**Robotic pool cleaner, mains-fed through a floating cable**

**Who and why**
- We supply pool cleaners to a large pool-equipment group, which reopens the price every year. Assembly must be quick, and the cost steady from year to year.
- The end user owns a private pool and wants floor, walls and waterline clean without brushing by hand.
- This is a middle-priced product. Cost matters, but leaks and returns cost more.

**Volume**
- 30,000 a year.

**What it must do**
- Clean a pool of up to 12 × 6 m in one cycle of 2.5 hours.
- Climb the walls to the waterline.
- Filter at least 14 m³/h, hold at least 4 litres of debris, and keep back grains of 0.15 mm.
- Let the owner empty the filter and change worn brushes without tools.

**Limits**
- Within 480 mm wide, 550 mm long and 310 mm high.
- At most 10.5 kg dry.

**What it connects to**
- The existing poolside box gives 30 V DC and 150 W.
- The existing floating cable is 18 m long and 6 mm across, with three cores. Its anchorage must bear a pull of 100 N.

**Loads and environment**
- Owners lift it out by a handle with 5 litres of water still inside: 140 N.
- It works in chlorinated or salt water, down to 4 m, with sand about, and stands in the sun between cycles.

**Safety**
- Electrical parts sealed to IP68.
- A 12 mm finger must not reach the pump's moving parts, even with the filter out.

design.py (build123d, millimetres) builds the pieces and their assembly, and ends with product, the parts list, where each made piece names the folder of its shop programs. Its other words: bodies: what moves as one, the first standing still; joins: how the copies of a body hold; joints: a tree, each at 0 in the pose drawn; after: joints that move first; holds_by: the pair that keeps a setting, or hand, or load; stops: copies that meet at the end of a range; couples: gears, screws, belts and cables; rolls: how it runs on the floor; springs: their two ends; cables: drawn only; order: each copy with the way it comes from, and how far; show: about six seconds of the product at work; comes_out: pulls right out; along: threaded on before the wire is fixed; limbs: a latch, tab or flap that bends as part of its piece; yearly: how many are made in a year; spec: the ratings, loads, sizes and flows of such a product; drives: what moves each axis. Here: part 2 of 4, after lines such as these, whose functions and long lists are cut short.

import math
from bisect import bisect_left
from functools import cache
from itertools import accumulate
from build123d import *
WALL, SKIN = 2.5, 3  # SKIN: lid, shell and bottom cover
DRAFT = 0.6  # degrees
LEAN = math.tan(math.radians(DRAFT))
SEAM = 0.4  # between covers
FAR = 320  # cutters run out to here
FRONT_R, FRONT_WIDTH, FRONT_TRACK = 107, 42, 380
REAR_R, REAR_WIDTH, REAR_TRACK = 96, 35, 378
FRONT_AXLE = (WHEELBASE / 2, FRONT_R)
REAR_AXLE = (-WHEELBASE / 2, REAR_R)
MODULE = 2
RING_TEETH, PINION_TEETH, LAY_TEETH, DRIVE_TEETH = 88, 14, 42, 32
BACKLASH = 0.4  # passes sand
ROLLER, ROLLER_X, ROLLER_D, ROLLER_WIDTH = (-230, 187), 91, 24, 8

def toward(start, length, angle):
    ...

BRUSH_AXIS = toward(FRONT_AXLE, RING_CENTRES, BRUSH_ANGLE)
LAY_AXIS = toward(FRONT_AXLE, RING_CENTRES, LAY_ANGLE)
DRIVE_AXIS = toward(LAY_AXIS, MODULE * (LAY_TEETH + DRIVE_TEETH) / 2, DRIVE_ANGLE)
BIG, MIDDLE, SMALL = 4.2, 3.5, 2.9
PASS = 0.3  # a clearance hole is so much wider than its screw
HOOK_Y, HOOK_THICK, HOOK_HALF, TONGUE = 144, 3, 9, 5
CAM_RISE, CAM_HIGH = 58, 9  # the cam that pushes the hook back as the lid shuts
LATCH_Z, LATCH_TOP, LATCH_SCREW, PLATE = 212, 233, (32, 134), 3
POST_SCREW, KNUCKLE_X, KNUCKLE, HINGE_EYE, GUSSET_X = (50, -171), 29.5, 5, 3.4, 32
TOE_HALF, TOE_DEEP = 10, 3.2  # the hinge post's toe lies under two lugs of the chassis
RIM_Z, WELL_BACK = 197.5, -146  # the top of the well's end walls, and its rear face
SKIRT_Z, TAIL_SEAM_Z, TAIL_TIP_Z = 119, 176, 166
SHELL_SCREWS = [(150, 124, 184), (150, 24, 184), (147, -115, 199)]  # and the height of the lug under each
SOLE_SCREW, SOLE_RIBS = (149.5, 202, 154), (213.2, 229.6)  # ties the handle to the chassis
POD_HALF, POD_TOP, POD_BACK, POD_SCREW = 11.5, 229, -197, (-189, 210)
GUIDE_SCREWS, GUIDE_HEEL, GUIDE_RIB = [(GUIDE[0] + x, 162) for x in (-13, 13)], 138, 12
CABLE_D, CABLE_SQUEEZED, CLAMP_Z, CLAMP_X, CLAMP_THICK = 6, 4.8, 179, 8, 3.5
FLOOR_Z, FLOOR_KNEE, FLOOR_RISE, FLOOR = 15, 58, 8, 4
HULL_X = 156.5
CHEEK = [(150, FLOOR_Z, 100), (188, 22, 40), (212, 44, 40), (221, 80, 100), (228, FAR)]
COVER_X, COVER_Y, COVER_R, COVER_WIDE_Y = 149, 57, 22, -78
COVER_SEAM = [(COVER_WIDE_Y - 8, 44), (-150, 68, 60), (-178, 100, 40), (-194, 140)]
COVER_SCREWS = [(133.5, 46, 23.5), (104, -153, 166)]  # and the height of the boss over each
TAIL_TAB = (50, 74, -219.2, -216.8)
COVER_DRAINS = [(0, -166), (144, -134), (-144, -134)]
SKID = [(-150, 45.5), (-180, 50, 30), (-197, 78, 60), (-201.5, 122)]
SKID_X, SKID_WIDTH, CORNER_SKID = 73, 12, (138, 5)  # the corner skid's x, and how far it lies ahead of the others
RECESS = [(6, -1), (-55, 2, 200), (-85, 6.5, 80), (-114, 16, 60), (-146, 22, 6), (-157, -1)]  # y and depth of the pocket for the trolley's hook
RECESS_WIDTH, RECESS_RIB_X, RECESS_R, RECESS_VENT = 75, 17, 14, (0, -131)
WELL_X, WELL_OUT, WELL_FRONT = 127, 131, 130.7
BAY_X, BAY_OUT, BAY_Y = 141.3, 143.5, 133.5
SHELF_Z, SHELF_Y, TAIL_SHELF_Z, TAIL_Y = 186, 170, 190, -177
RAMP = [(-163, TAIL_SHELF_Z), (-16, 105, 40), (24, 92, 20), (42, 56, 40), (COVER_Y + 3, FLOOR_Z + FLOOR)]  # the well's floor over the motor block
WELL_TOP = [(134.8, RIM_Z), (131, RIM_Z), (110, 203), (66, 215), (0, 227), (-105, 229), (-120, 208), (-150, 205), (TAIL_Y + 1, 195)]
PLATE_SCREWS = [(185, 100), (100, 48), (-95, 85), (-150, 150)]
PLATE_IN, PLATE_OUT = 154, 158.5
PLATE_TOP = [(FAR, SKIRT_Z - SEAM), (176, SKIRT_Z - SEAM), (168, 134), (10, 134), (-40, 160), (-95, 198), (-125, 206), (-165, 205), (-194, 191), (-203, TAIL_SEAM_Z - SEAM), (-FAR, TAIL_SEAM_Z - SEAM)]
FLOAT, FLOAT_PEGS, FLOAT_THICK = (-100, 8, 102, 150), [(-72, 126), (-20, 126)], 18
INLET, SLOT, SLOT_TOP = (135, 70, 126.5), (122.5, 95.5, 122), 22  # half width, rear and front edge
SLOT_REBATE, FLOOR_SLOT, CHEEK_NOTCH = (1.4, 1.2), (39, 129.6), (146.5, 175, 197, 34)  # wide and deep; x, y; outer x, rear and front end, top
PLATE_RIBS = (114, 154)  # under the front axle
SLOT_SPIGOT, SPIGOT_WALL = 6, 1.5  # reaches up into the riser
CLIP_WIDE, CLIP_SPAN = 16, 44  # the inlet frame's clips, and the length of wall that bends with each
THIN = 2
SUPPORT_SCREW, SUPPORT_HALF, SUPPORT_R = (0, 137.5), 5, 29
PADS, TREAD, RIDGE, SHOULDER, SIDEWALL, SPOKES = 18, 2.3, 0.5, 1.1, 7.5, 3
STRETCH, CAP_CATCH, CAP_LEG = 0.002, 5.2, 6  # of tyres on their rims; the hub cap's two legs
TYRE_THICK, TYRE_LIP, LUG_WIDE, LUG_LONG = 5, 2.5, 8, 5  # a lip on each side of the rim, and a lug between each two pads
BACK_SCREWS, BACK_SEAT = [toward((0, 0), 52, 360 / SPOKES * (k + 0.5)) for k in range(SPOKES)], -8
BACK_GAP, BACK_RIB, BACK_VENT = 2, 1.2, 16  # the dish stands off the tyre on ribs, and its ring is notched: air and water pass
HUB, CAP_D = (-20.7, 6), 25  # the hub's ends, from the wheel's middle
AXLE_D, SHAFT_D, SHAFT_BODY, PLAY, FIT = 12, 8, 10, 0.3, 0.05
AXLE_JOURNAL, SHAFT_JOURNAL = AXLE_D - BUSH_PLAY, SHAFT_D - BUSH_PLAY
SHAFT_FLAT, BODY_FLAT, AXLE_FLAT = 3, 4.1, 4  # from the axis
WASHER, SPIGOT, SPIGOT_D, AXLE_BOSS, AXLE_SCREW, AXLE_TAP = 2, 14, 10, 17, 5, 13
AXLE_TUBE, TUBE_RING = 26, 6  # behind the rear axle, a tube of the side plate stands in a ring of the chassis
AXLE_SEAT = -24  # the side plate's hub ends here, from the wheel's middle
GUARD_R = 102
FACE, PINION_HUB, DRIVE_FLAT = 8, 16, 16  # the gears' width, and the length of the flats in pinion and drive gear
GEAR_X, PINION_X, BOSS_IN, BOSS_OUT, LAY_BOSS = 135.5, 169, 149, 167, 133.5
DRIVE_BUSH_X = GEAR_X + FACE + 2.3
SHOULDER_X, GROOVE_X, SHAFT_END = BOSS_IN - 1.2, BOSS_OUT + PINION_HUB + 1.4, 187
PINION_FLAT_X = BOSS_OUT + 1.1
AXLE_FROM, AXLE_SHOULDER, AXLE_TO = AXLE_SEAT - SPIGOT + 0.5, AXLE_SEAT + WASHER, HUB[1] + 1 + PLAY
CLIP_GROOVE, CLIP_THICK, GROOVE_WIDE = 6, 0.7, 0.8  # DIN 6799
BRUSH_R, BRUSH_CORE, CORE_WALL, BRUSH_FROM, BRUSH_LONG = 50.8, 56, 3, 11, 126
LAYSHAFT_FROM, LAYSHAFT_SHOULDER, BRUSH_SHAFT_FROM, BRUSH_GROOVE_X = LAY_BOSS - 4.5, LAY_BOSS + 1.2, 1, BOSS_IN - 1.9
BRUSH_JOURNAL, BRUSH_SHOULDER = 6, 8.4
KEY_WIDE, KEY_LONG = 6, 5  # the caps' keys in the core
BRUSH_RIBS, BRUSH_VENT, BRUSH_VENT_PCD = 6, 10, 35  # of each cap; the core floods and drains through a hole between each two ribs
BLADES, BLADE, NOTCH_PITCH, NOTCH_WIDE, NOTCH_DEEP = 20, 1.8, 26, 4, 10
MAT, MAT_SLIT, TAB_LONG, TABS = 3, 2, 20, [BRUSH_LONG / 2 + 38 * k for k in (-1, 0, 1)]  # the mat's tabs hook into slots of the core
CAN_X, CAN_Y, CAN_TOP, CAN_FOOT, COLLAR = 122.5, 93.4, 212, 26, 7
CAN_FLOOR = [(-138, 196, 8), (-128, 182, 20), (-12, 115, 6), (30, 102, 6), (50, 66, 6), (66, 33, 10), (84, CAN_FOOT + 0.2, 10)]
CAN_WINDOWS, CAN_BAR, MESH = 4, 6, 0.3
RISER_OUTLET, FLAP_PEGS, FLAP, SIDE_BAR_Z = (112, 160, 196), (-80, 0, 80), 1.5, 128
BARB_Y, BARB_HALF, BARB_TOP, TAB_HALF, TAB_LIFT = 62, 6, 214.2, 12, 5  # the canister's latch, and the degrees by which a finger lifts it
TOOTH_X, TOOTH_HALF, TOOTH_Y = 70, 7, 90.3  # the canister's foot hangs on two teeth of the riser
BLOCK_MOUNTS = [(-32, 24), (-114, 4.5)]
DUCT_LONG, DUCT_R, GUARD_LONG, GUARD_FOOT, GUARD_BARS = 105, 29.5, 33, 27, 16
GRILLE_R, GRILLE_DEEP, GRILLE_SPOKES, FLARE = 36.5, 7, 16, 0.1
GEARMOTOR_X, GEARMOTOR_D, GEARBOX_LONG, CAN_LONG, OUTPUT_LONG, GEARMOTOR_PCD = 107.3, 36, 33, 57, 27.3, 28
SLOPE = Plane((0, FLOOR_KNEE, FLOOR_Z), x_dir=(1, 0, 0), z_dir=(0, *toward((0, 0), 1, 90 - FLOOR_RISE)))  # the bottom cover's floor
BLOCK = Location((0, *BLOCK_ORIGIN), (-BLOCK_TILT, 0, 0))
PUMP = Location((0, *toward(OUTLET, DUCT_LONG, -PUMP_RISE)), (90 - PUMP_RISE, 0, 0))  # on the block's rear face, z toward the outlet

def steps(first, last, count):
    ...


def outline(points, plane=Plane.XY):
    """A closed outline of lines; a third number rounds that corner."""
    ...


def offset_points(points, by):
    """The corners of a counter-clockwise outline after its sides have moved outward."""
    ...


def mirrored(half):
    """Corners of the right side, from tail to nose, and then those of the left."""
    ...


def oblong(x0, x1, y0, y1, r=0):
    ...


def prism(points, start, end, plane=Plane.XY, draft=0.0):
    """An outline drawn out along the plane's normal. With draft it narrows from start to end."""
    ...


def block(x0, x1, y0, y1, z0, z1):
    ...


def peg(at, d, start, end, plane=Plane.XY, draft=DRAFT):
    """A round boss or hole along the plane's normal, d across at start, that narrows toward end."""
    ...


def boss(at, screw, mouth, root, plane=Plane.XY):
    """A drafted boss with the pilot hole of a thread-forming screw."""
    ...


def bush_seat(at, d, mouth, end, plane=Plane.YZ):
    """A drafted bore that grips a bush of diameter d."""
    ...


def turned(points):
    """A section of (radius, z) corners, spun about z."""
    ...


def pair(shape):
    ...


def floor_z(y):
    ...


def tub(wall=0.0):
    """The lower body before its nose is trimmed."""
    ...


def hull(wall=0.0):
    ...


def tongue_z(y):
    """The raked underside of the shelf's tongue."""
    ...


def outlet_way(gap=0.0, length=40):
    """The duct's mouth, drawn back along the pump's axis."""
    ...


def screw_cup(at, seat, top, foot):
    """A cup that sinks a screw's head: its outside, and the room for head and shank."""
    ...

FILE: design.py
def make_cable_clamp():
    with BuildPart() as clamp:
        add(prism(oblong(-CLAMP_X - 4.5, CLAMP_X + 4.5, -6, 6, 3), 0, CLAMP_THICK, draft=1))
        add([prism(oblong(-3.5, 3.5, y - 1, y + 1), 0, -0.6, draft=35) for y in (-3, 3)])  # these bite into the jacket
        with Locations((CLAMP_X, 0), (-CLAMP_X, 0)):
            Hole((SMALL + PASS) / 2)
    return clamp.part


# ================================================================ chassis, side plates and bottom cover
def cover_plan(gap=0.0):
    return offset_points(mirrored([(FAR, -FAR), (FAR, COVER_WIDE_Y), (COVER_X, COVER_WIDE_Y), (COVER_X, COVER_Y, COVER_R)]), gap)


def cover_side(over):
    return [(-FAR, 0), (FAR, 0), (FAR, floor_z(70) + over), (70, floor_z(70) + over), (COVER_WIDE_Y, floor_z(COVER_WIDE_Y) + over), *COVER_SEAM, (-FAR, COVER_SEAM[-1][1])]


def cover_room(gap=0.0):
    """Where the lower body is the black cover."""
    return prism(cover_plan(gap), -10, FAR) & prism(offset_points(cover_side(FLOOR + 0.4), gap), -FAR - 5, FAR + 5, Plane.YZ)


def bay_half(z):
    """Half the width of the motor bay at a height."""
    return WELL_X + 1.7 - (z - FLOOR_Z) * LEAN


def mount_places():
    return [tuple((BLOCK * Location((0, *at))).position)[1:] for at in BLOCK_MOUNTS]


def shell_lug(x, y, z, wall=WELL_OUT):
    """A forked channel on a side wall, on which a boss of the shell or the handle stands."""
    section = [(y - 7.5, z - 8), (y - 5, z - 8), (y - 5, z - PLATE), (y + 5, z - PLATE), (y + 5, z - 8), (y + 7.5, z - 8), (y + 7.5, z + 0.2), (y - 7.5, z + 0.2)]
    r = (BIG + PASS) / 2
    return prism(section, wall - 1, x + 4.2, Plane.YZ, DRAFT) - prism([(x - r, y - r, r - 0.1), (x + 9, y - r), (x + 9, y + r), (x - r, y + r, r - 0.1)], z - 9, z + 1)


def block_seats():
    """Ribs in the motor bay, up against which the block's four bosses stop; the front ones slide between two more"""
    (y0, z0), (y1, z1) = mount_places()
    rib = lambda y, z: prism(oblong(WELL_X - 2.5, WELL_X + 2, y - 0.8, y + 0.8), z, TAIL_SHELF_Z, draft=-0.5) & block(0, WELL_X + 2.5, -FAR, FAR, 0, FAR)
    fork = [rib(y0 + side * (BIG + 1), z0 - 8) - prism([(y0 - BIG - 1.2, z0 - 9), (y0 + BIG + 1.2, z0 - 9), (y0, z0 + 9)], 0, FAR, Plane.YZ) for side in (1, -1)]
    return [*fork, rib(y0, z0 + BIG + 0.1), rib(y1, z1 + BIG + 0.1)]


def toe_window():
    """Under a lug that holds the hinge post's toe"""
    return prism(oblong(GUSSET_X - TOE_HALF - 0.6, GUSSET_X + TOE_HALF + 0.6, WELL_BACK - TOE_DEEP - 0.6, WELL_BACK), 172, TAIL_SHELF_Z + PLATE + 0.1, draft=DRAFT)


def cheek_notch():
    """In the floor beside the brush's end."""
    x, rear, front, top = CHEEK_NOTCH
    return prism(oblong(BAY_X - 3, x, rear, front), FLOOR_Z - 1, top, draft=1)


def lid_cam():
    """The catch's tongue, whose face runs on above the shelf"""
    foot = (HOOK_Y + 0.3, SHELF_Z - 1.5)
    return foot, toward(foot, CAM_HIGH / math.sin(math.radians(CAM_RISE)), CAM_RISE)


def make_chassis():
    top, front = FLOOR_Z + FLOOR, COVER_Y - 15
    side = [(-140, floor_z(-140)), (FLOOR_KNEE, FLOOR_Z), *CHEEK[:-1], (222.1, SKIRT_Z - SEAM), (214, SKIRT_Z - SEAM), (211, 150, 20), (SHELF_Y, SHELF_Z), (135.8, SHELF_Z), *WELL_TOP, (TAIL_Y, TAIL_SHELF_Z - 1), (TAIL_Y + 3, 88), (-160, 58)]
    ramp = [(-FAR, TAIL_SHELF_Z), *RAMP, (WELL_FRONT, top), (WELL_FRONT + (FAR - top) * LEAN, FAR), (-FAR, FAR)]
    under = offset_points(ramp, WALL)[:len(RAMP)]
    with BuildPart() as chassis:
        add(prism(side, -COVER_X, COVER_X, Plane.YZ))
        # the gear rooms on each side
        add(pair(prism([(-FAR, 0), (front, 0), (front, floor_z(front) + FLOOR - 0.6), (FLOOR_KNEE, top - 0.3), (WELL_FRONT + 1, top - 0.3), (WELL_FRONT + 1.4, SHELF_Z), (140, SHELF_Z), (140, FAR), (-FAR, FAR)], 160, WELL_OUT, Plane.YZ, DRAFT)), mode=Mode.SUBTRACT)
        nose = offset_points([(100, FLOOR_Z), *CHEEK, (100, FAR)], -WALL)
        add(pair(prism([(100, top - 0.2), (WELL_FRONT + 5, top - 0.2), *nose[1:]], COVER_X + 1, BAY_OUT, Plane.YZ, DRAFT)), mode=Mode.SUBTRACT)
        # the filter well from above; the motor bay and the brush bay from below
        add(prism(ramp, -FAR, FAR, Plane.YZ) & prism(oblong(-WELL_X, WELL_X, -FAR, FAR), top - 1, FAR, draft=-DRAFT), mode=Mode.SUBTRACT)
        add(prism([*under, (COVER_Y, top), (COVER_Y, 0), (-FAR - WALL, 0)], -FAR, FAR, Plane.YZ) & prism(oblong(-bay_half(0), bay_half(0), -FAR, FAR), 0, FAR, draft=DRAFT), mode=Mode.SUBTRACT)
        add(prism(oblong(-BAY_X, BAY_X, BAY_Y, FAR, 3), FLOOR_Z - 1, SHELF_Z - WALL, draft=DRAFT), mode=Mode.SUBTRACT)
        add(block(WALL - BAY_OUT + 1.6, BAY_OUT - WALL - 1.6, SHELF_Y - 1, FAR, 150, FAR), mode=Mode.SUBTRACT)
        add(prism(cover_plan(SEAM + 0.1), FLOOR_Z - 1, 100, draft=DRAFT) & prism([(-FAR, 0), (COVER_Y + 1, 0), (COVER_Y + 1, floor_z(COVER_Y + 1) + FLOOR + 0.4), (-FAR, floor_z(-FAR) + FLOOR + 0.4)], -FAR, FAR, Plane.YZ), mode=Mode.SUBTRACT)
        # rails for the canister; bosses, posts and lugs
        add(pair(prism(oblong(115, 117.4, -118, -50), 120, 180, draft=DRAFT) & prism([(-128, 168.7), (-12, 101.6), CAN_FLOOR[2][:2], CAN_FLOOR[1][:2]], 100, 130, Plane.YZ)))
        for at in PLATE_SCREWS:
            add(pair(peg(at, 2 * BIG, PLATE_IN, (BAY_OUT if at[0] > BAY_Y else WELL_OUT) - 0.5, Plane.YZ, -DRAFT)))
        add([b for at in FLOAT_PEGS for b in pair(boss(at, BIG, WELL_OUT + FLOAT_THICK - 2, WELL_OUT - 0.5, Plane.YZ))])
        add(pair(peg(LAY_AXIS, SHAFT_BODY + 5, LAY_BOSS, WELL_OUT - 0.5, Plane.YZ, -DRAFT)))
        add([lug for at in SHELL_SCREWS for lug in pair(shell_lug(*at))] + pair(shell_lug(*SOLE_SCREW, BAY_OUT)))
        add(pair(peg(REAR_AXLE, AXLE_TUBE + 5.6, WELL_OUT + TUBE_RING, WELL_OUT - 0.5, Plane.YZ, -DRAFT)))
        over_ramp = prism(ramp, -FAR, FAR, Plane.YZ).moved(Location((0, 0, -1)))
        add(prism(oblong(-WELL_OUT + 0.5, WELL_OUT - 0.5, WELL_BACK - 0.3, WELL_BACK + 2.7), 170, RIM_Z, draft=DRAFT) & over_ramp)  # the well's rear wall
        add([rib for seat in block_seats() for rib in pair(seat - over_ramp)])
        add(pair(prism(oblong(POST_SCREW[0] - 3.4, POST_SCREW[0] - 0.6, RAMP[0][0] - 1, WELL_BACK + 1), 170, TAIL_SHELF_Z, draft=DRAFT) & over_ramp))  # under the hinge post
        add(pair(prism(oblong(GUSSET_X - TOE_HALF, GUSSET_X + TOE_HALF, WELL_BACK - TOE_DEEP, WELL_BACK + 1), TAIL_SHELF_Z + PLATE + 0.1, RIM_Z - 0.2, draft=1)))  # over its toe
        add(pair(prism(oblong(GUSSET_X - 1, GUSSET_X + 1, TAIL_Y + 0.6, WELL_BACK - 5), TAIL_SHELF_Z - 1, TAIL_SHELF_Z - 10, draft=DRAFT) - over_ramp))  # under its heel
        add(pair(prism(oblong(ROLLER_X - POD_HALF - 1.5, ROLLER_X + POD_HALF + 1.5, POD_BACK + 0.1, TAIL_Y + 2), TAIL_SHELF_Z - WALL, TAIL_SHELF_Z, draft=12)))  # these back the tail brackets
        strut = prism([(POD_BACK + 0.5, TAIL_SHELF_Z - 1), (POD_BACK + 0.6, TAIL_SHELF_Z - 6), (WELL_BACK - 8, TAIL_SHELF_Z - 9), (RAMP[0][0] - 1, TAIL_SHELF_Z - 1)], 0, FAR, Plane.YZ)
        add([rib for x in (ROLLER_X - 8, ROLLER_X + 6) for rib in pair((strut & prism(oblong(x - 1, x + 1, -FAR, 0), TAIL_SHELF_Z, 170, draft=DRAFT)) - over_ramp.moved(Location((0, 0, -0.2))))])
        (x, y, z), (x2, y2, z2) = COVER_SCREWS
        add(pair(peg((x, y), 15, 0, z, draft=DRAFT)), mode=Mode.SUBTRACT)
        add(pair(prism(oblong(y - BIG, y + BIG, z - 0.04, z + 16), WELL_OUT - 1, x + BIG, Plane.YZ, DRAFT) & prism(oblong(100, x + BIG - 0.1, y - 5, y + 5, 4), 0, 60)))
        add(pair(boss((x2, y2), BIG, z2, 190) - over_ramp))
        add(prism([(-4, BAY_Y - 1), (4, BAY_Y - 1), (4, SUPPORT_SCREW[1] + 4, 3.8), (-4, SUPPORT_SCREW[1] + 4, 3.8)], FLOOR_Z + PLATE, FLOOR_Z + PLATE + 16, draft=-DRAFT))
        knee = prism([(BAY_Y - 0.5, SHELF_Z - 1), (BAY_Y - 0.5, SHELF_Z - 50), (GUIDE_SCREWS[0][1] - 1, SHELF_Z - 14), (GUIDE_SCREWS[0][1], SHELF_Z - 1)], 0, FAR, Plane.YZ)
        for x0, y0 in GUIDE_SCREWS:  # the cable's pull goes through these into the well's wall
            add([peg((x0, y0), 2 * BIG, SHELF_Z - 15, SHELF_Z - 1, draft=-DRAFT), knee & prism(oblong(x0 - 1.25, x0 + 1.25, 0, FAR), SHELF_Z, 100, draft=0.5)])
        add(chassis_holes(), mode=Mode.SUBTRACT)
        add(prism([(y, tongue_z(y)) for y in (HOOK_Y + 0.3, HOOK_Y + HOOK_THICK + 0.4)] + [(y, SHELF_Z - 2) for y in (HOOK_Y + HOOK_THICK + 0.4, HOOK_Y + 0.3)], -TONGUE, TONGUE, Plane.YZ))
        foot, tip = lid_cam()
        cam = prism([foot, (tip[0] + 4, foot[1]), (tip[0] + 1.5, tip[1]), tip], -FAR, FAR, Plane.YZ)
        add(pair(cam & prism(oblong(TONGUE - 2.4, TONGUE - 0.2, 0, FAR), foot[1], FAR - 100, draft=DRAFT)))
        add([h for one in chassis_side_holes() for h in pair(one)], mode=Mode.SUBTRACT)
        add(pair(prism([(DRIVE_AXIS[0] - 9, 0), (DRIVE_AXIS[0] + 9, 0), (DRIVE_AXIS[0] + 8, DRIVE_AXIS[1] + 8, 7.8), (DRIVE_AXIS[0] - 8, DRIVE_AXIS[1] + 8, 7.8)], 120, 140, Plane.YZ)), mode=Mode.SUBTRACT)  # for the drive gear's hub
        add(prism(offset_points(oblong(-INLET[0], INLET[0], INLET[1], INLET[2], 9), PLAY), 0, FLOOR_Z + THIN), mode=Mode.SUBTRACT)
        add(pair(peg((x, y), 3.5, z, z + 14, draft=1)) + [peg(SUPPORT_SCREW, 0.8 * BIG, FLOOR_Z + PLATE, FLOOR_Z + PLATE + 14, draft=0.5)], mode=Mode.SUBTRACT)
    return chassis.part


def chassis_holes():
    """What goes into the chassis from above or below."""
    return [
        prism(offset_points(oblong(-SLOT[0], SLOT[0], SLOT[1], SLOT[2], 4), THIN + 0.2), 0, 30),
        prism(oblong(-44, 44, -142.4, -111.5, 4), 190, 150, draft=DRAFT),  # into the pump's shroud
        block(-HOOK_HALF - 1.5, HOOK_HALF + 1.5, HOOK_Y - 8.8, HOOK_Y + HOOK_THICK + 0.4, SHELF_Z - 4, SHELF_Z + 4)
        - prism([(HOOK_Y + 0.3, 170), (lid_cam()[1][0], 170), *reversed(lid_cam())], -TONGUE, TONGUE, Plane.YZ),  # the catch's slot and tongue
        *(peg(at, 0.8 * BIG, SHELF_Z + 0.5, SHELF_Z - 16, draft=0.5) for at in GUIDE_SCREWS), *pair(toe_window()),
        *pair(cheek_notch()), *pair(prism(oblong(FLOOR_SLOT[0] - 4.5, FLOOR_SLOT[0] + 4.5, FLOOR_SLOT[1] - 1.3, FLOOR_SLOT[1] + 1.3, 1.2), FLOOR_Z - 0.1, FLOOR_Z + 1.5, draft=2)),
        *pair(peg(POST_SCREW, SMALL + PASS, TAIL_SHELF_Z - 4, TAIL_SHELF_Z + 1, draft=0)),
        *pair(peg(SHELL_SCREWS[0][:2], 8, 0, 25, draft=0)), *pair(peg(SOLE_SCREW[:2], 8.4, 0, 55, draft=0)),  # the driver's way
    ]


def chassis_side_holes():
    """What goes into the right wall from outside"""
    r = (AXLE_TUBE + 0.15) / 2
    return [
        *(peg(at, 0.8 * BIG, PLATE_IN, BAY_OUT - 1.8 if at[0] > BAY_Y else WELL_OUT, Plane.YZ, 0.5) for at in PLATE_SCREWS),
        *(peg(at, BIG + PASS, 126, 135, Plane.YZ, 0) for at in mount_places()),
        bush_seat(LAY_AXIS, SHAFT_BODY, LAY_BOSS, 126),
        prism(oblong(REAR_AXLE[0] - r - 0.4, REAR_AXLE[0] + r + 0.4, REAR_AXLE[1] - r, REAR_AXLE[1] + r, r - 0.1), WELL_OUT, WELL_OUT + TUBE_RING + 1, Plane.YZ, -DRAFT),  # long enough for the mouldings' scatter
        peg(BRUSH_AXIS, SHAFT_D + 1, 139, 145, Plane.YZ, 0),
        prism(oblong(WELL_FRONT - 3, 162, 135, 159, 6), 145, WELL_OUT + 0.6, Plane.YZ, 1),  # the way of the cable and its plug
    ]


def two_flats(d, flat, start, end, at=(0, 0), plane=Plane.XY, draft=0.0):
    """A hole or shank with a flat on each side."""
    return peg(at, d, start, end, plane, draft) & prism(oblong(at[0] - flat, at[0] + flat, at[1] - d, at[1] + d), start, end, plane, draft)


def hub_seat(track):
    return track / 2 + AXLE_SEAT


def side_plate_bores():
    """Seats for axles, bushes and screws in the right side plate"""
    bores = [peg(at, BIG + PASS, 150, 160, Plane.YZ, 0) for at in PLATE_SCREWS]
    for at, track in ((FRONT_AXLE, FRONT_TRACK), (REAR_AXLE, REAR_TRACK)):
        bores += [two_flats(SPIGOT_D + FIT, AXLE_FLAT + FIT, HULL_X, x, at, Plane.YZ, -DRAFT) for x in (hub_seat(track) - SPIGOT - 1, hub_seat(track) + 1)]
    bores += [bush_seat(at, SHAFT_BODY, x, HULL_X) for at, x in ((LAY_AXIS, BOSS_OUT), (BRUSH_AXIS, BOSS_OUT), (BRUSH_AXIS, BOSS_IN))]
    return [*bores, peg(LAY_AXIS, SHAFT_D + 1, HULL_X, SHOULDER_X, Plane.YZ, -DRAFT)]


def plate_pilots():
    """A socket for the chassis's boss near the gears, and the tube behind the rear axle"""
    along = lambda at: Plane((0, *at), x_dir=(0, 1, 0), z_dir=(1, 0, 0)).location
    r, tube = BIG + FIT, AXLE_TUBE / 2
    socket = [(r + 0.6, PLATE_IN - 4), (r + 2, PLATE_IN - 4), (r + 2.1, PLATE_IN + 1.5), (r - 1, PLATE_IN + 1.5), (r - 1, PLATE_IN), (r, PLATE_IN), (r + 0.04, PLATE_IN - 3.4)]
    stay = [(tube - 1.9, WELL_OUT + 0.4), (tube - 0.6, WELL_OUT + 0.4), (tube, WELL_OUT + 1.2), (tube + 0.25, HULL_X), (tube - 2.15, HULL_X)]
    return [turned(socket).moved(along(PLATE_SCREWS[1])), turned(stay).moved(along(REAR_AXLE))]


def plate_rim(wall=0.0):
    """The side view of floor and nose, drafted toward the outside."""
    return prism(offset_points([(-FAR, FLOOR_Z), *CHEEK, (-FAR, FAR)], -wall - 0.4), 170, -170, Plane.YZ, -1)


def driver_notches():
    """The driver's way to the screws of shell and handle"""
    return [prism([(140, y - 4.2), (x + 4.1, y - 4.2, 4), (x + 4.1, y + 4.2, 4), (140, y + 4.2)], 0, top) for (x, y, _), top in zip((*SHELL_SCREWS[:2], SOLE_SCREW), (36, 36, 55))]


def side_plate():
    ribs = [peg(DRIVE_AXIS, AXLE_D + 7, DRIVE_BUSH_X, 160, Plane.YZ, -DRAFT) - bush_seat(DRIVE_AXIS, AXLE_D + 2 + FIT, DRIVE_BUSH_X, 161)]
    for at, angles in ((FRONT_AXLE, (20, 270, 325)), (REAR_AXLE, (90, 165, 225, 270))):
        ribs += [prism(oblong(7, 38, -0.9, 0.9), 152.3, 160, Plane((0, *at), x_dir=(0, *toward((0, 0), 1, a)), z_dir=(1, 0, 0))) for a in angles]
    with BuildPart() as plate:
        add(tub() & prism([(-FAR, 0), (FAR, 0), *PLATE_TOP], COVER_X + SEAM, FAR, Plane.YZ) & plate_rim())
        gusset = prism([(COVER_X + 1, FLOOR_Z + 1.6), (HULL_X + 1, FLOOR_Z + 1.8, 4), (hub_seat(FRONT_TRACK) - THIN, FLOOR_Z + 15), (COVER_X + 1, FLOOR_Z + 15.5)], -FAR, 0, Plane.XZ)
        add([gusset & prism(oblong(y - 0.9, y + 0.9, 0, FAR), COVER_X, 170, Plane.YZ, DRAFT) for y in PLATE_RIBS])
        add((tub(WALL) & plate_rim(WALL)).cut(*ribs), mode=Mode.SUBTRACT)
        add(cover_room(SEAM), mode=Mode.SUBTRACT)
        add([ribs[0] & block(140, COVER_X + 1, -FAR, FAR, 0, FAR)])
        add([peg(at, 10, PLATE_IN, PLATE_OUT, Plane.YZ, 0) for at in PLATE_SCREWS])
        for at, d, x0, x1 in ((FRONT_AXLE, AXLE_BOSS, hub_seat(FRONT_TRACK) - SPIGOT, hub_seat(FRONT_TRACK)), (REAR_AXLE, AXLE_BOSS, hub_seat(REAR_TRACK) - SPIGOT, hub_seat(REAR_TRACK)),
                              (LAY_AXIS, 15, SHOULDER_X + PLAY, BOSS_OUT), (BRUSH_AXIS, 15, BOSS_IN, BOSS_OUT)):
            add([peg(at, d, HULL_X, x, Plane.YZ) for x in (x0, x1)])
        add(plate_pilots())
        for a, reach in ((0, 60), (180, 60), (225, 90), (270, 80), (340, 70)):  # these brace the front axle and carry the wheel guard
            add(prism(oblong(7, reach, -1, 1), HULL_X, hub_seat(FRONT_TRACK) - THIN, Plane((0, *FRONT_AXLE), x_dir=(0, *toward((0, 0), 1, a)), z_dir=(1, 0, 0)), DRAFT))
        add(side_plate_bores(), mode=Mode.SUBTRACT)
        add(driver_notches(), mode=Mode.SUBTRACT)
    return plate.part


def make_right_side_plate():
    return cached(side_plate)


def make_left_side_plate():
    with BuildPart() as plate:
        add(cached(side_plate).mirror(Plane.YZ))
    return plate.part


@cache
def cached(maker):
    return maker()


def make_wheel_guard():
    """The black disc that closes the inner side of a front wheel."""
    from_axle = lambda at: (at[0] - FRONT_AXLE[0], at[1] - FRONT_AXLE[1])
    with BuildPart() as guard:
        with BuildSketch():
            Circle(GUARD_R)
            Circle(AXLE_BOSS / 2 + 0.1, mode=Mode.SUBTRACT)
            with Locations(from_axle(LAY_AXIS), from_axle(BRUSH_AXIS)):
                Circle(7.7, mode=Mode.SUBTRACT)
            with Locations(*map(from_axle, PLATE_SCREWS[:2])):
                Circle(4.5, mode=Mode.SUBTRACT)
        extrude(amount=THIN)
        fillet(guard.edges().filter_by(GeomType.CIRCLE).sort_by(SortBy.RADIUS)[-2:], 0.8)
    return guard.part


def recess(wall=0.0):
    corners = [(y, floor_z(y) + depth, *r) for y, depth, *r in RECESS]
    return prism(offset_points([(RECESS[-1][0], 0), (RECESS[0][0], 0), *corners], wall), -FAR, FAR, Plane.YZ) & prism(oblong(-RECESS_WIDTH / 2 - 3 - wall, RECESS_WIDTH / 2 + 3 + wall, RECESS[-1][0] - 5 - wall, FAR, RECESS_R + wall), 0, 100, draft=5)


def skids(wall=0.0):
    side = prism(offset_points([*reversed(SKID), (-150, SKID[-1][1])], -wall), -FAR, FAR, Plane.YZ)
    skid = side & prism(oblong(wall - SKID_WIDTH / 2, SKID_WIDTH / 2 - wall, -FAR, 0), 40, 125, draft=-1)
    corner, ahead = CORNER_SKID
    return [skid.moved(Location(at)) for at in ((-corner, ahead, -0.7), (-SKID_X, 0), (0, 0), (SKID_X, 0), (corner, ahead, -0.7))]


def cover_holes():
    return [*(room for *at, z in COVER_SCREWS for room in pair(screw_cup(at, z - WALL, z, floor_z(at[1]))[1])), *(peg(at, 5, 30, 62, draft=0) for at in COVER_DRAINS), *pair(peg(SHELL_SCREWS[1][:2], 8, 0, 30, draft=0)), peg(RECESS_VENT, 2, 30, 72, draft=0)]


def cover_cups():
    return [cup for *at, z in COVER_SCREWS for cup in pair(screw_cup(at, z - WALL, z, 0)[0])]


def cover_body():
    """The cover's outside, with skids and the finned pocket."""
    fins = [prism(oblong(x - 1.2, x + 1.2, -225, -20), 26, -2, SLOPE, DRAFT) for x in (-RECESS_RIB_X, 0, RECESS_RIB_X)]
    return hull().fuse(*skids()) - recess().cut(*fins, peg(RECESS_VENT, 4.4, 30, 72, draft=-DRAFT))


def outlet_notch():
    half = GRILLE_R + WALL + SEAM
    return outlet_way(SEAM) + prism([(-half, 0), (half, 0), (half + 0.5, 30), (-half - 0.5, 30)], DUCT_LONG - 30, DUCT_LONG + 10).moved(PUMP)


def make_bottom_cover():
    with BuildPart() as cover:
        add(cover_body())
        add(hull(SKIN).fuse(*skids(SKIN)).cut(recess(SKIN), *cover_cups()), mode=Mode.SUBTRACT)
        add(cover_room() + prism(mirrored([(COVER_X, -FAR), (COVER_X, -170), (143, -160), (143, 54, 12)]), 0, TAIL_SEAM_Z - SEAM), mode=Mode.INTERSECT)
        add([prism(oblong(x - 1.2, x + 1.2, -210 if x else -60, -11, 1), 0.5, -1.5, SLOPE, 12) for x in (-SKID_X, 0, SKID_X)])
        add(pair(prism(oblong(*TAIL_TAB, 0.8), TAIL_SEAM_Z - 1.2, TAIL_SEAM_Z + 7, draft=1)))  # back the shell's tail against a knock
        add(outlet_notch(), mode=Mode.SUBTRACT)
        add(cover_holes(), mode=Mode.SUBTRACT)
    return cover.part


def inlet_clips():
    """Where the frame's clips stand: x, the wall's outer y, and the way they point"""
    return [(x, y, way) for y, way in ((SLOT[1] - THIN, -1), (SLOT[2] + THIN, 1)) for x in (-50, 50)]


def clip_window(x, y, way, higher=0.0):
    """Under a clip; it runs on beside the rebate and frees the wall from the plate"""
    cut = lambda long, into, top: prism(oblong(x - long / 2, x + long / 2, *sorted((y - way * into, y + way * 1.2))), FLOOR_Z - 1, FLOOR_Z + top, draft=1)
    return cut(CLIP_WIDE + 1.2, 0.25, FLOOR + 0.05 + higher) + cut(CLIP_SPAN, 0.25, THIN + higher) + cut(CLIP_SPAN, 1.2, SLOT_REBATE[1])


def inlet_throat():
    slot = oblong(-SLOT[0], SLOT[0], SLOT[1], SLOT[2], 4)
    return Solid.make_loft([outline(offset_points(slot, by), Plane.XY.offset(z)) for by, z in ((0.1, FLOOR_Z - 3), (0, SLOT_TOP - 2.5), (-SPIGOT_WALL - 0.15, SLOT_TOP))], True)

def make_inlet_frame():
    slot, hook = oblong(-SLOT[0], SLOT[0], SLOT[1], SLOT[2], 4), FLOOR_Z + FLOOR + 0.05
    with BuildPart() as frame:
        add(prism(oblong(-INLET[0], INLET[0], INLET[1], INLET[2], 9), FLOOR_Z, FLOOR_Z + THIN))
        add(prism(offset_points(slot, THIN), FLOOR_Z + 1, SLOT_TOP, draft=DRAFT))
        for x, y, way in inlet_clips():  # each with a window under it
            add(prism([(y - way, hook), (y + way * 0.7, hook), (y + way * 0.7, hook + 0.6), (y - way * 0.2, SLOT_TOP - 0.3), (y - way, SLOT_TOP - 0.3)], x - CLIP_WIDE / 2, x + CLIP_WIDE / 2, Plane.YZ))
            add(clip_window(x, y, way), mode=Mode.SUBTRACT)
        add([prism([(x - 1.3, 72, 1), (x + 1.3, 72, 1), (x + 3.6, 91, 3), (x - 3.6, 91, 3)], FLOOR_Z, FLOOR_Z - 1.6, draft=20) for x in (-SKID_X, 0, SKID_X)])  # runners
        add(prism(oblong(0.15 - SLOT[0], SLOT[0] - 0.15, SLOT[1] + 0.15, SLOT[2] - 0.15, 1.5), SLOT_TOP, SLOT_TOP + SLOT_SPIGOT, draft=1))
        chamfer(frame.edges().group_by(Axis.Z)[-1], 0.5)
        add(inlet_throat(), mode=Mode.SUBTRACT)
        add(prism(offset_points(slot, SLOT_REBATE[0]), FLOOR_Z - 0.1, FLOOR_Z + SLOT_REBATE[1], draft=10), mode=Mode.SUBTRACT)
        add(prism(offset_points(slot, -SPIGOT_WALL - 0.15), SLOT_TOP, 30, draft=-DRAFT), mode=Mode.SUBTRACT)
        add(pair(peg((7, 84), 2, 0, 30, draft=0)), mode=Mode.SUBTRACT)
    return frame.part


def make_float():
    y0, y1, z0, z1 = FLOAT
    with BuildPart() as foam:
        add(prism(oblong((y0 - y1) / 2, (y1 - y0) / 2, (z0 - z1) / 2, (z1 - z0) / 2, 8), 0, FLOAT_THICK, draft=1.5))
        add([peg((y - (y0 + y1) / 2, 0), 2 * BIG - 0.2, -1, FLOAT_THICK + 1, draft=1) for y, _ in FLOAT_PEGS], mode=Mode.SUBTRACT)
    return foam.part


# ================================================================ wheels, gears, shafts and brushes
def teeth(count, low, high, extra):
    """The outline of involute teeth between two radii; extra widens each tooth."""
    pitch = MODULE * count / 2
    base = pitch * math.cos(math.radians(20))
    involute = lambda r: math.tan(a := math.acos(min(base / r, 1))) - a
    half = lambda r: (math.pi * MODULE / 2 + extra) / (2 * pitch) + involute(pitch) - involute(r)
    radii = steps(max(base, low), high, 4)
    edges = []
    for k in range(count):
        at = lambda r, side, tooth=k: Vector(toward((0, 0), r, 360 * tooth / count + math.degrees(side * half(r))))
        edges += [Edge.make_line(at(low, -1), at(base, -1))] if low < base else []
        edges += [Edge.make_spline([at(r, -1) for r in radii]), Edge.make_three_point_arc(at(high, -1), at(high, 0), at(high, 1)), Edge.make_spline([at(r, 1) for r in reversed(radii)])]
        edges += [Edge.make_line(at(base, 1), at(low, 1))] if low < base else []
        edges.append(Edge.make_three_point_arc(at(low, 1), at(low, 0, k + 0.5), at(low, -1, k + 1)))
    return Wire(edges)


def d_hole(d, flat, start, end):
    return peg((0, 0), d, start, end, draft=0) - block(flat, d, -d, d, start - 1, end + 1)


def gear_rim(count, hub):
    """Teeth, rim, web and ribs of a moulded gear"""
    pitch = MODULE * count / 2
    inside = pitch - 1.25 * MODULE - 2.2
    with BuildPart() as gear:
        add(Solid.extrude(Face(teeth(count, pitch - 1.25 * MODULE, pitch + MODULE, -BACKLASH / 2)), (0, 0, FACE)))
        with BuildSketch(Plane.XY.offset(-(FACE + WALL) / 2), Plane.XY.offset((FACE + WALL) / 2)):
            Circle(inside)
            Circle(hub / 2, mode=Mode.SUBTRACT)
            if count > 20:
                with PolarLocations(0, 3):
                    Rectangle(2 * pitch, 1.6, mode=Mode.SUBTRACT)
        extrude(amount=FACE, mode=Mode.SUBTRACT)
    return gear.part


def make_pinion():
    foot = BOSS_OUT + 1.2 - PINION_X
    with BuildPart() as pinion:
        add(gear_rim(PINION_TEETH, SHAFT_D + 5))
        add([peg((0, 0), SHAFT_D + 5, 0, foot, draft=0), peg((0, 0), SHAFT_D + 5.4, FACE / 2, foot + PINION_HUB, draft=1)])
        add(two_flats(SHAFT_JOURNAL + 2 * FIT, SHAFT_FLAT + FIT, -2, PINION_HUB), mode=Mode.SUBTRACT)
        add(two_flats(SHAFT_D + 0.8, SHAFT_FLAT + 0.4, foot, foot + 0.5, draft=45), mode=Mode.SUBTRACT)  # lead-in
    return pinion.part


def make_lay_gear():
    with BuildPart() as gear:
        add(gear_rim(LAY_TEETH, SHAFT_BODY + 5))
        add(peg((0, 0), SHAFT_BODY + 5, LAY_BOSS + 1.25 - GEAR_X, SHOULDER_X - GEAR_X, draft=0))
        add(two_flats(SHAFT_BODY + 2 * FIT, BODY_FLAT + FIT, -2, 15), mode=Mode.SUBTRACT)
    return gear.part


def make_drive_gear():
    tip, hub = GEARMOTOR_X + OUTPUT_LONG - GEAR_X, AXLE_D + 1.6
    foot, r = tip - DRIVE_FLAT + 0.1, (AXLE_D - PLAY) / 2
    with BuildPart() as gear:
        add(gear_rim(DRIVE_TEETH, hub))
        add(peg((0, 0), hub + 0.2, FACE / 2, foot, draft=DRAFT))
        add(peg((0, 0), hub + 0.4, FACE / 2, FACE + 1.1, draft=2))
        add(turned([(0, FACE), (r + 0.05, FACE), (r - 0.04, FACE + 8.9), (r - 0.6, FACE + 9.5), (0, FACE + 9.5)]))  # steadies it in the side plate's bush
        for end, draft in ((foot - 1, 0), (tip + 0.2, -0.52)):
            add(two_flats(SHAFT_D + FIT, SHAFT_FLAT + FIT, tip - DRIVE_FLAT / 2 + 0.5, end, draft=draft), mode=Mode.SUBTRACT)
        add(two_flats(SHAFT_D + 0.8, SHAFT_FLAT + 0.4, foot, foot + 0.5, draft=45), mode=Mode.SUBTRACT)  # lead-in
        add(peg((0, 0), SHAFT_D + 0.4, tip + 0.1, FACE + 10, draft=-DRAFT), mode=Mode.SUBTRACT)
    return gear.part


def shaft_end():
    """(radius, x) along the outer end of a gear shaft."""
    r = SHAFT_JOURNAL / 2
    return [*clip_groove(GROOVE_X), (r, SHAFT_END - 0.5), (r - 0.5, SHAFT_END), (0, SHAFT_END)]


def clip_groove(x):
    r = SHAFT_JOURNAL / 2
    return [(r, x), (CLIP_GROOVE / 2, x), (CLIP_GROOVE / 2, x + GROOVE_WIDE), (r, x + GROOVE_WIDE)]


def gear_shaft(start, journal, middle, flats):
    r = journal / 2
    with BuildPart() as shaft:
        with BuildSketch(Plane.XZ):
            Polygon((0, start), (r - 0.5, start), (r, start + 0.5), *middle, *shaft_end(), align=None)
        revolve(axis=Axis.Z)
        add([*flats, *pair(block(SHAFT_FLAT, 9, -9, 9, PINION_FLAT_X, FAR))], mode=Mode.SUBTRACT)
    return shaft.part


def make_layshaft():
    r, body = SHAFT_JOURNAL / 2, SHAFT_BODY / 2
    return gear_shaft(LAYSHAFT_FROM, SHAFT_JOURNAL, [(r, LAYSHAFT_SHOULDER), (body, LAYSHAFT_SHOULDER), (body, SHOULDER_X), (r, SHOULDER_X)], pair(block(BODY_FLAT, 9, -9, 9, 0, FAR)))


def make_brush_shaft():
    """Its round inner journal lies under the long flat, and passes through the brush caps"""
    inner = BRUSH_JOURNAL - FIT
    shoulder = [(d / 2, BRUSH_SHOULDER) for d in (inner, SHAFT_JOURNAL)]
    return gear_shaft(BRUSH_SHAFT_FROM, inner, [*shoulder, *clip_groove(BRUSH_GROOVE_X)], [block(SHAFT_FLAT, 9, -9, 9, 0, BAY_X)])


def make_axle():
    r, spigot = AXLE_JOURNAL / 2, SPIGOT_D / 2
    with BuildPart() as axle:
        with BuildSketch(Plane.XZ):
            Polygon((0, AXLE_FROM), (spigot - 0.4, AXLE_FROM), (spigot, AXLE_FROM + 0.4), (spigot, AXLE_SHOULDER), (r, AXLE_SHOULDER), (r, AXLE_TO - 0.5), (r - 0.5, AXLE_TO), (0, AXLE_TO), align=None)
        revolve(axis=Axis.Z)
        add(pair(block(AXLE_FLAT, 9, -9, 9, -FAR, AXLE_SEAT + 0.5)), mode=Mode.SUBTRACT)  # these key it in the side plate
        for end, way in ((AXLE_FROM, 1), (AXLE_TO, -1)):
            add(turned([(0, end), (AXLE_SCREW / 2, end), (AXLE_SCREW / 2, end + way * AXLE_TAP), (2.1, end + way * AXLE_TAP), (2.1, end + way * (AXLE_TAP + 2.5)), (0, end + way * (AXLE_TAP + 3.3))]), mode=Mode.SUBTRACT)
    return axle.part


def spokes(seat, top, wall=0.0):
    """The dome of a wheel's face, less three pockets and the groove down each spoke."""
    web = top - 12.5
    dome = turned([(0, web - 1 - 2 * wall), (seat - 11.5 - wall, web - 1 - 2 * wall), (seat - 16 - 0.6 * wall, web + 4.5 - wall, 3), (0.5 * seat, top - 4.2 - wall, 250), (20, top - 3.5 - wall), (0, top - 3.5 - wall)])
    pocket = [(29, 0, 30), toward((29, 0), 130, -57), (180, 0), toward((29, 0), 130, 57)]
    groove = [(0.46 * seat, -0.7, 0.6), (120, -3.5), (120, 3.5), (0.46 * seat, 0.7, 0.6)]
    hollow = lambda plan, slope: Solid.make_loft([outline(offset_points(plan, (0.9 + 0.4 * slope) * wall + rise * slope), Plane.XY.offset(web - 1.5 - 2 * wall + rise * (1 + wall / 8))) for rise in (0, 14)], True)
    return dome.cut(*(hollow(pocket, 1).rotate(Axis.Z, 360 / SPOKES * (k + 0.5)) for k in range(SPOKES)), *(hollow(groove, 0.45).rotate(Axis.Z, 360 / SPOKES * k) for k in range(SPOKES)))


def cap_windows(width):
    """Pockets from behind, under whose roofs the hub cap catches"""
    return [prism(oblong(-CAP_LEG / 2 - 0.6, CAP_LEG / 2 + 0.6, CAP_D / 2 - 1.7, CAP_D / 2 + 0.7), HUB[1] - WALL - 0.5, width / 2 - 4 - CAP_CATCH + 0.2, draft=DRAFT).rotate(Axis.Z, angle) for angle in (0, 180)]


def tyre_lugs(radius, width, inside, outside, room=0.0):
    """A tyre's lugs, between two depths under the rim's face, or with room their notches in the rim"""
    seat, foot = radius - TYRE_THICK, TYRE_LIP - width / 2
    lug = prism(oblong(seat - inside, seat - outside, -LUG_WIDE / 2 - room, LUG_WIDE / 2 + room), foot - 1, foot + LUG_LONG + room, draft=3)
    return [lug.rotate(Axis.Z, 360 / PADS * (k + 0.5)) for k in range(PADS)]


def wheel(radius, width, geared):
    seat, rim, top, back = radius - TYRE_THICK, radius - SIDEWALL, width / 2 - 0.5, -width / 2
    web, dome = top - 12.5, top - 3.5
    root = MODULE * (RING_TEETH / 2 + 1.25)
    ring = [(root - 6, web - WALL), (root - 5.7, back), (root + 2, back), (rim - 6.6, web)] if geared else [(rim - 8.5, web - WALL), (rim - 7, web - 1)]
    barrel = [(seat - 2.6, top - 4.4, 0.8), (seat - 2.2, back + TYRE_LIP), (seat + 0.2, back + TYRE_LIP), (seat - 0.25, top - 2)]
    section = [(0, web - WALL), *ring, (rim - 6, top - 3), (rim - 4.6, top - 3), (rim - 3.6, top - 4.2), *barrel, (rim - 2.7, top - 2), (rim - 2.9, top, 1.6), (rim - 8, top, 1.5), (rim - 10, web, 1.5), (0, web)]
    blade, ribs = prism(oblong(7.5, 60, -1.05, 1.05), top, HUB[0], draft=0.55), [360 / SPOKES * (k + 0.5) for k in range(SPOKES)]
    with BuildPart() as part:
        add(turned(section))
        add(spokes(rim, top))
        add(spokes(rim, top, WALL).cut(*(blade.rotate(Axis.Z, angle) for angle in ribs)), mode=Mode.SUBTRACT)
        if geared:  # the ring of inner teeth
            gaps = lambda less, z: teeth(RING_TEETH, root - 3.9 - less, root - less, BACKLASH / 2 + 0.2 - 2 * less).moved(Location((0, 0, z)))
            add(Solid.make_loft([gaps(0, back), gaps((web - WALL - back) * LEAN, web - WALL)], True), mode=Mode.SUBTRACT)
        add(turned([(0, HUB[0]), (9.3, HUB[0]), (9.6, HUB[1] - WALL), (CAP_D / 2 + 2, HUB[1] - WALL), (CAP_D / 2 + 2.2, dome - 1), (0, dome - 1)]).rotate(Axis.Z, ribs[0]))  # hub
        rib = prism([(8.3, HUB[0] + 3), (44, web - 8), (58, web - 1.5), (8.3, web - 1.5)], -2, 2, Plane.XZ) & blade
        add([rib.rotate(Axis.Z, angle) for angle in ribs])
        if not geared:  # bosses for the dish
            add([peg(at, 2 * SMALL, BACK_SEAT, web - 1, draft=-DRAFT) for at in BACK_SCREWS])
            add([peg(at, 0.8 * SMALL, BACK_SEAT, web - WALL - 0.5, draft=0.5) for at in BACK_SCREWS], mode=Mode.SUBTRACT)
        bush = AXLE_D / 2 + 1
        add(turned([(0, HUB[0]), (bush + 0.04, HUB[0]), (bush - 0.04, HUB[0] + 8.2), (bush - 0.4, HUB[0] + 8.2), (bush - 0.55, HUB[1] - 8.2), (bush - 0.04, HUB[1] - 8.2), (bush + 0.04, HUB[1]),
                    (CAP_D / 2 - (dome - HUB[1]) * LEAN, HUB[1]), (CAP_D / 2 + 3.5 * LEAN, top), (0, top)]), mode=Mode.SUBTRACT)
        add(cap_windows(width) + tyre_lugs(radius, width, 3.5, -1.5, 0.1), mode=Mode.SUBTRACT)
    return part.part


def make_front_wheel():
    return wheel(FRONT_R, FRONT_WIDTH, True)


def make_rear_wheel():
    return wheel(REAR_R, REAR_WIDTH, False)


def make_wheel_back():
    """The black dish on the inner side of a rear wheel. Its ribs back the tyre's inner lip, and the wheel floods and drains between them."""
    seat, lip = REAR_R - TYRE_THICK, -REAR_WIDTH / 2
    plug, back = seat - TYRE_LIP - PLAY, lip - BACK_GAP
    with BuildPart() as dish:
        add(turned([(14, back - 5), (62, back - 5, 30), (plug - 6, back - THIN), (seat, back - THIN, 1), (seat, back), (plug, back), (plug - 0.05, lip + 2), (plug - 0.5, lip + 5), (plug - THIN + 0.2, lip + 5), (plug - THIN, back), (plug - 6.3, back), (61.8, back - 3, 30), (14, back - 3)]))
        add([prism([(22, -1.6, 1.4), (58, -3.5, 3), (58, 3.5, 3), (22, 1.6, 1.4)], back - 6, back - 4.5).rotate(Axis.Z, 60 * k + 30) for k in range(6)], mode=Mode.SUBTRACT)
        add([peg(at, 10, back - 4, BACK_SEAT) for at in BACK_SCREWS])  # cups for its screws
        add([peg(at, 6.4, back - 6, BACK_SEAT - WALL) + peg(at, SMALL + PASS, back, 0, draft=0) for at in BACK_SCREWS], mode=Mode.SUBTRACT)
        with BuildSketch(Plane((0, 0, lip + 6), x_dir=(1, 0, 0), z_dir=(0, 0, -1))), PolarLocations(plug - THIN / 2, PADS // 2):  # notches
            Rectangle(THIN + 2, BACK_VENT)
        extrude(amount=BACK_GAP + 6, taper=1, mode=Mode.SUBTRACT)
        with BuildSketch(Plane.XY.offset(back - 0.5)), PolarLocations(plug - 1, PADS, 180 / PADS):  # ribs
            Rectangle(seat - plug + 0.8, BACK_RIB, align=(Align.MIN, Align.CENTER))
        extrude(amount=BACK_GAP + 0.5, taper=1)
    return dish.part


def make_hub_cap():
    r, half = CAP_D / 2 - 0.15, CAP_LEG / 2
    leg = turned([(r - 1.05, 0.5), (r - 0.95, -7), (r - 0.1, -7), (r + 0.5, -CAP_CATCH - 0.4), (r + 0.5, -CAP_CATCH), (r, -CAP_CATCH), (r, 0.5)])
    with BuildPart() as cap:
        add(turned([(0, 0), (r - 1.6, 0), (r - 1.5, -4), (r - 0.4, -4), (r - 0.04, -3), (r, 0), (r + 2.2, 0), (r + 2.1, 2.2, 1.2), (r - 2, 2.2, 2), (r - 4, 1.4, 2), (0, 1.6)]))
        add(prism(oblong(-half - 1.6, half + 1.6, -CAP_D, CAP_D), -5, 0, draft=1), mode=Mode.SUBTRACT)
        add(leg & prism(oblong(-half, half, -CAP_D, CAP_D), 1, -9, draft=DRAFT))
    return cap.part


def tyre(radius, width):
    """A channel that is pulled over the rim: its two lips keep it on, and its lugs drive it."""
    seat, w, top, base, band = round((radius - TYRE_THICK) * (1 - STRETCH), 1), width / 2, radius - RIDGE, radius - RIDGE - TREAD, 0.115 * width
    pitch, inner, outer = 360 / PADS, radius - TYRE_THICK - TYRE_LIP, radius - SIDEWALL - TYRE_LIP

    def bar(start, end, wide, high):
        """A cross bar that runs out toward the shoulder."""
        section = lambda z, half, r: outline([(base - 2.2, -half), (r - 0.7, -half), (r, -0.45 * half), (r, 0.45 * half), (r - 0.7, half), (base - 2.2, half)], Plane.XY.offset(z))
        return Solid.make_loft([section(start, wide / 2, base + high), section(end, 0.36 * wide, base + high - 0.045 * abs(end - start) - 0.3)], True)

    with BuildPart() as pads:
        with BuildSketch(Plane.YZ.offset(base - 2.3)):
            Circle(0.225 * width)
        pad = extrude(amount=6, mode=Mode.PRIVATE).solid()
        add([pad.rotate(Axis.Z, pitch * k) for k in range(PADS)] + [turned(oblong(base - 2, radius + 2, -band, band))])
        Cylinder(top, width, mode=Mode.INTERSECT)
    with BuildPart() as part:
        add(turned([(inner, -w), (base - SHOULDER, -w, 2.2), (base, 0), (base - SHOULDER, w, 2.2), (outer, w), (outer, w - 2.4), (seat, w - 2.4), (seat, TYRE_LIP - w), (inner, TYRE_LIP - w)]))
        add(tyre_lugs(radius, width, TYRE_LIP - 0.1, -0.2))
        add(pads.part)
        add(turned([(top - 1, -1), (top + 0.1, -1), (radius, -0.4), (radius, 0.4), (top + 0.1, 1), (top - 1, 1)]))  # the ridge
        bars = [bar(side * (band - 1), side * (w - 2.6), 3.2, TREAD - 0.4).rotate(Axis.Z, pitch * at) for side in (1, -1) for at in (0.385, 0.615)]
        nubs = [bar(side * 0.32 * width, side * (w - 2.6), 2, 0.5) for side in (1, -1)]
        add([one.rotate(Axis.Z, pitch * k) for one in bars + nubs for k in range(PADS)])
        add([peg((0, 0), 5.4, radius + 0.5, top - 1, Plane.YZ, 30).rotate(Axis.X, 90).rotate(Axis.Z, pitch * k) for k in range(PADS)], mode=Mode.SUBTRACT)  # a dimple in each pad
    return part.part


def make_front_tyre():
    return tyre(FRONT_R, FRONT_WIDTH)


def make_rear_tyre():
    return tyre(REAR_R, REAR_WIDTH)


def notches(row):
    """Where a blade is notched; neighbours are staggered."""
    return [BRUSH_LONG / 2 + NOTCH_PITCH * (k - 2 + row / 2) for k in range(5 - row)]


def blade(row):
    """It stands along x on the mat's face, which lies at x = 0."""
    high = BRUSH_R - BRUSH_CORE / 2 - MAT
    section = lambda x, half, inset: outline(oblong(-half, half, inset, BRUSH_LONG - inset), Plane.YZ.offset(x))
    cuts = [prism(oblong(-5, 5, z - NOTCH_WIDE / 2, z + NOTCH_WIDE / 2), high - NOTCH_DEEP, high + 1, Plane.YZ, -1) for z in notches(row)]
    return Solid.make_loft([section(-0.5, 0.7 * BLADE, 0.1), section(high, 0.4 * BLADE, 0.5)], True).cut(*cuts)


def mat_tabs():
    """The barbed tabs at one end of the mat, whose back lies at x = 0"""
    inner, outer, under = MAT_SLIT / 2, KEY_WIDE / 2 - 0.05, -CORE_WALL - 0.4
    section = [(1, inner), (1, outer), (under, outer), (under, outer + 1), (under - 0.6, outer + 1), (under - 2.6, outer - 1), (under - 2.6, inner)]
    return [prism(section, z - TAB_LONG / 2, z + TAB_LONG / 2) for z in TABS]


def make_brush_mat():
    """Opened at its slit and wrapped round the core, with the tabs of both ends in the core's slots; the owner changes it in place. It is moulded curled, not flat"""
    r = BRUSH_CORE / 2
    tabs = [tab.moved(Location((r, 0, 0))) for tab in mat_tabs()]
    with BuildPart() as mat:
        with BuildSketch():
            Circle(r + MAT)
            Circle(r, mode=Mode.SUBTRACT)
            Rectangle(BRUSH_CORE, MAT_SLIT, align=(Align.MIN, Align.CENTER), mode=Mode.SUBTRACT)
        extrude(amount=BRUSH_LONG)
        add([blade(k % 2).moved(Location((r + MAT, 0, 0))).rotate(Axis.Z, 360 / BLADES * (k + 0.5)) for k in range(BLADES)])
        add(tabs + [tab.mirror(Plane.XZ) for tab in tabs])
    return mat.part


def make_brush_core():
    with BuildPart() as core:
        with BuildSketch():
            Circle(BRUSH_CORE / 2)
            Circle(BRUSH_CORE / 2 - CORE_WALL, mode=Mode.SUBTRACT)
        extrude(amount=BRUSH_LONG)
        with BuildSketch(Plane.YZ):
            with Locations((0, 0), (0, BRUSH_LONG)):
                SlotOverall(2 * KEY_LONG + KEY_WIDE, KEY_WIDE, rotation=90)
            with Locations(*((0, z) for z in TABS)):
                SlotCenterToCenter(TAB_LONG, KEY_WIDE, rotation=90)
        extrude(amount=BRUSH_CORE, mode=Mode.SUBTRACT)
    return core.part


def make_brush_cap():
    r, hub = BRUSH_CORE / 2 - CORE_WALL + 0.04, SHAFT_D / 2 + 2.4
    with BuildPart() as cap:
        add(turned([(0, -THIN - 0.6), (hub, -THIN - 0.6), (hub, -THIN), (r + 5.5, -THIN, 0.8), (r + 5.5, 0), (r, 0), (r, 5), (r - 0.6, 7), (r - THIN, 7), (r - THIN, 0), (hub, 0), (hub, 7), (0, 7)]))
        with BuildSketch():
            with PolarLocations(r / 2, BRUSH_RIBS):
                Rectangle(r - 2, 1.4)
        extrude(amount=5)
        with PolarLocations(BRUSH_VENT_PCD / 2, BRUSH_RIBS, 180 / BRUSH_RIBS):
            Hole(BRUSH_VENT / 2)
        add(block(r - 1, r + CORE_WALL - 1.2, (PLAY - KEY_WIDE) / 2, (KEY_WIDE - PLAY) / 2, -1, KEY_LONG - 0.5))
        add(d_hole(SHAFT_JOURNAL + 3 * FIT, SHAFT_FLAT + 2 * FIT, -5, 10), mode=Mode.SUBTRACT)
    return cap.part


def make_brush_support():
    y, z = BRUSH_AXIS
    notch = (SUPPORT_SCREW[1] + 4.4, FLOOR_Z + PLATE + 16.4)
    side = [(notch[0], FLOOR_Z), (y + SUPPORT_R - 5, z - SUPPORT_R + 1, 26), (y + SUPPORT_R + 4, z + 18, 28), (BAY_Y + 1.2, 112), (BAY_Y + 0.4, notch[1]), notch]
    with BuildPart() as support:
        add(prism(side, -SUPPORT_HALF, SUPPORT_HALF, Plane.YZ))
        add(pair(prism(offset_points(side, -WALL), WALL / 2, SUPPORT_HALF + 1, Plane.YZ)), mode=Mode.SUBTRACT)
        add(block(-SUPPORT_HALF, SUPPORT_HALF, BAY_Y + 0.2, notch[0] + 1, FLOOR_Z, FLOOR_Z + PLATE))
        add(pair(peg(BRUSH_AXIS, BRUSH_JOURNAL + 6, 0, BRUSH_SHOULDER - PLAY, Plane.YZ)))
        add(pair(peg(BRUSH_AXIS, BRUSH_JOURNAL + 0.2, 0.6, 10, Plane.YZ, 0) + peg(BRUSH_AXIS, BRUSH_JOURNAL, BRUSH_SHOULDER - 0.9, 9, Plane.YZ, -45)), mode=Mode.SUBTRACT)
        add(peg(SUPPORT_SCREW, BIG + PASS, 10, FLOOR_Z + PLATE + 1, draft=0), mode=Mode.SUBTRACT)
    return support.part


# ================================================================ canister
def can_side(wall=0.0):
    return offset_points([*CAN_FLOOR, (CAN_Y + 2 * wall, CAN_FOOT), (CAN_Y + 2 * wall, CAN_TOP), (-132, CAN_TOP - 4, 8)], -wall)


def can_body(wall=0.0):
    return prism(can_side(wall), -FAR, FAR, Plane.YZ) & prism(oblong(wall - CAN_X, CAN_X - wall, 0, FAR), -CAN_Y, 150, Plane.XZ, DRAFT).fuse(block(wall - CAN_X, CAN_X - wall, CAN_Y, CAN_Y + 9, 0, FAR))


def can_faces():
    """The inner faces that carry mesh: a plane on each, whose normal points out, and the panel's outline in it."""
    side = can_side(WALL)
    faces = {}
    for name, a, b, first, last in (("top", side[-2], side[-1], 11, 9), ("ramp", side[1], side[2], 4, 1.5), ("step", side[2], side[3], 1.5, 2.6)):
        way = Vector(0, b[0] - a[0], b[1] - a[1])
        plane = Plane((0, *a[:2]), x_dir=way, z_dir=(0, way.Z, -way.Y))
        faces[name] = (plane, oblong(first, way.length - last, 6.5 - CAN_X, CAN_X - 6.5))
    return faces


def side_mesh_plane(side=1):
    return Plane((side * (CAN_X - WALL - CAN_Y * LEAN), 0, 0), x_dir=(side * LEAN, 1, 0), z_dir=(side, -LEAN, 0))


def side_mesh_outline(inset=0.0):
    corners = [(-126, 186), *(p[:2] for p in CAN_FLOOR[2:6]), (CAN_Y - COLLAR + 1, CAN_FLOOR[5][1]), (CAN_Y - COLLAR + 1, CAN_TOP - 0.2), (-126, CAN_TOP - 4)]
    corners[0] = (-126, CAN_FLOOR[1][1] - 1.2)
    return offset_points(corners, -WALL - 1 - inset)


def mesh_panel(corners):
    with BuildPart() as panel:
        add(prism(corners, 0, MESH))
    return panel.part


def make_top_mesh():
    return mesh_panel(can_faces()["top"][1])


def make_ramp_mesh():
    return mesh_panel(can_faces()["ramp"][1])


def make_step_mesh():
    return mesh_panel(can_faces()["step"][1])


def make_side_mesh():
    return mesh_panel(side_mesh_outline())


def mesh_places():
    """Each panel's name and place; the left one lies face in."""
    left = side_mesh_plane(-1)
    return [*((name, can_faces()[name][0].location) for name in ("top", "ramp", "step")), ("side", side_mesh_plane().location), ("side", Plane(left.origin + left.z_dir * MESH, left.x_dir, -left.z_dir).location)]


def mesh_solids():
    makers = {"top": make_top_mesh, "ramp": make_ramp_mesh, "step": make_step_mesh, "side": make_side_mesh}
    return [makers[name]().solid().moved(place) for name, place in mesh_places()]


def tooth_pockets():
    return pair(block(TOOTH_X - TOOTH_HALF - PLAY, TOOTH_X + TOOTH_HALF + PLAY, CAN_Y - COLLAR, TOOTH_Y + 0.1, CAN_FOOT - 1, CAN_FOOT + WALL + 0.3))


def make_canister():
    inner = CAN_X - 6.5 - 3
    wide = (2 * inner - (CAN_WINDOWS - 1) * CAN_BAR) / CAN_WINDOWS
    windows = []
    for name in ("top", "ramp", "step"):
        plane, ((u0, *_), (u1, *_), *_) = can_faces()[name]
        for k in range(CAN_WINDOWS):
            v = -inner + k * (wide + CAN_BAR)
            windows.append(Solid.extrude(Face(outline(oblong(u0 + 3, u1 - 3, v, v + wide, 3), plane)), (0, 0, 5 if name == "top" else -5)))
    pad = prism(oblong(-TAB_HALF - 3, TAB_HALF + 3, BARB_Y - 8, FAR, 3), CAN_TOP - 5, CAN_TOP + 5)  # carries the barb
    windows = [window - pad for window in windows]
    side = prism(side_mesh_outline(3), 0, 4, side_mesh_plane()).cut(block(0, FAR, -FAR, FAR, SIDE_BAR_Z, SIDE_BAR_Z + CAN_BAR), block(0, FAR, -30, -30 + CAN_BAR, 0, FAR))
    with BuildPart() as can:
        add(can_body())
        add(can_body(WALL), mode=Mode.SUBTRACT)
        add(windows + [w for one in side.solids() for w in pair(one)], mode=Mode.SUBTRACT)
        add(mesh_solids(), mode=Mode.SUBTRACT)
        add(prism([(BARB_Y, CAN_TOP - 1.2), (BARB_Y + 8.5, CAN_TOP - 1.2), (BARB_Y + 1.5, BARB_TOP), (BARB_Y, BARB_TOP)], -BARB_HALF, BARB_HALF, Plane.YZ))
        add(pair(prism(oblong(TOOTH_X - TOOTH_HALF - PLAY - THIN, TOOTH_X + TOOTH_HALF + PLAY + THIN, CAN_Y - COLLAR - THIN, TOOTH_Y + 0.1 + THIN), CAN_FOOT + 1, CAN_FOOT - 1 - THIN, draft=DRAFT)))  # cups that shut the teeth's pockets toward the well
        add(tooth_pockets(), mode=Mode.SUBTRACT)
    return can.part
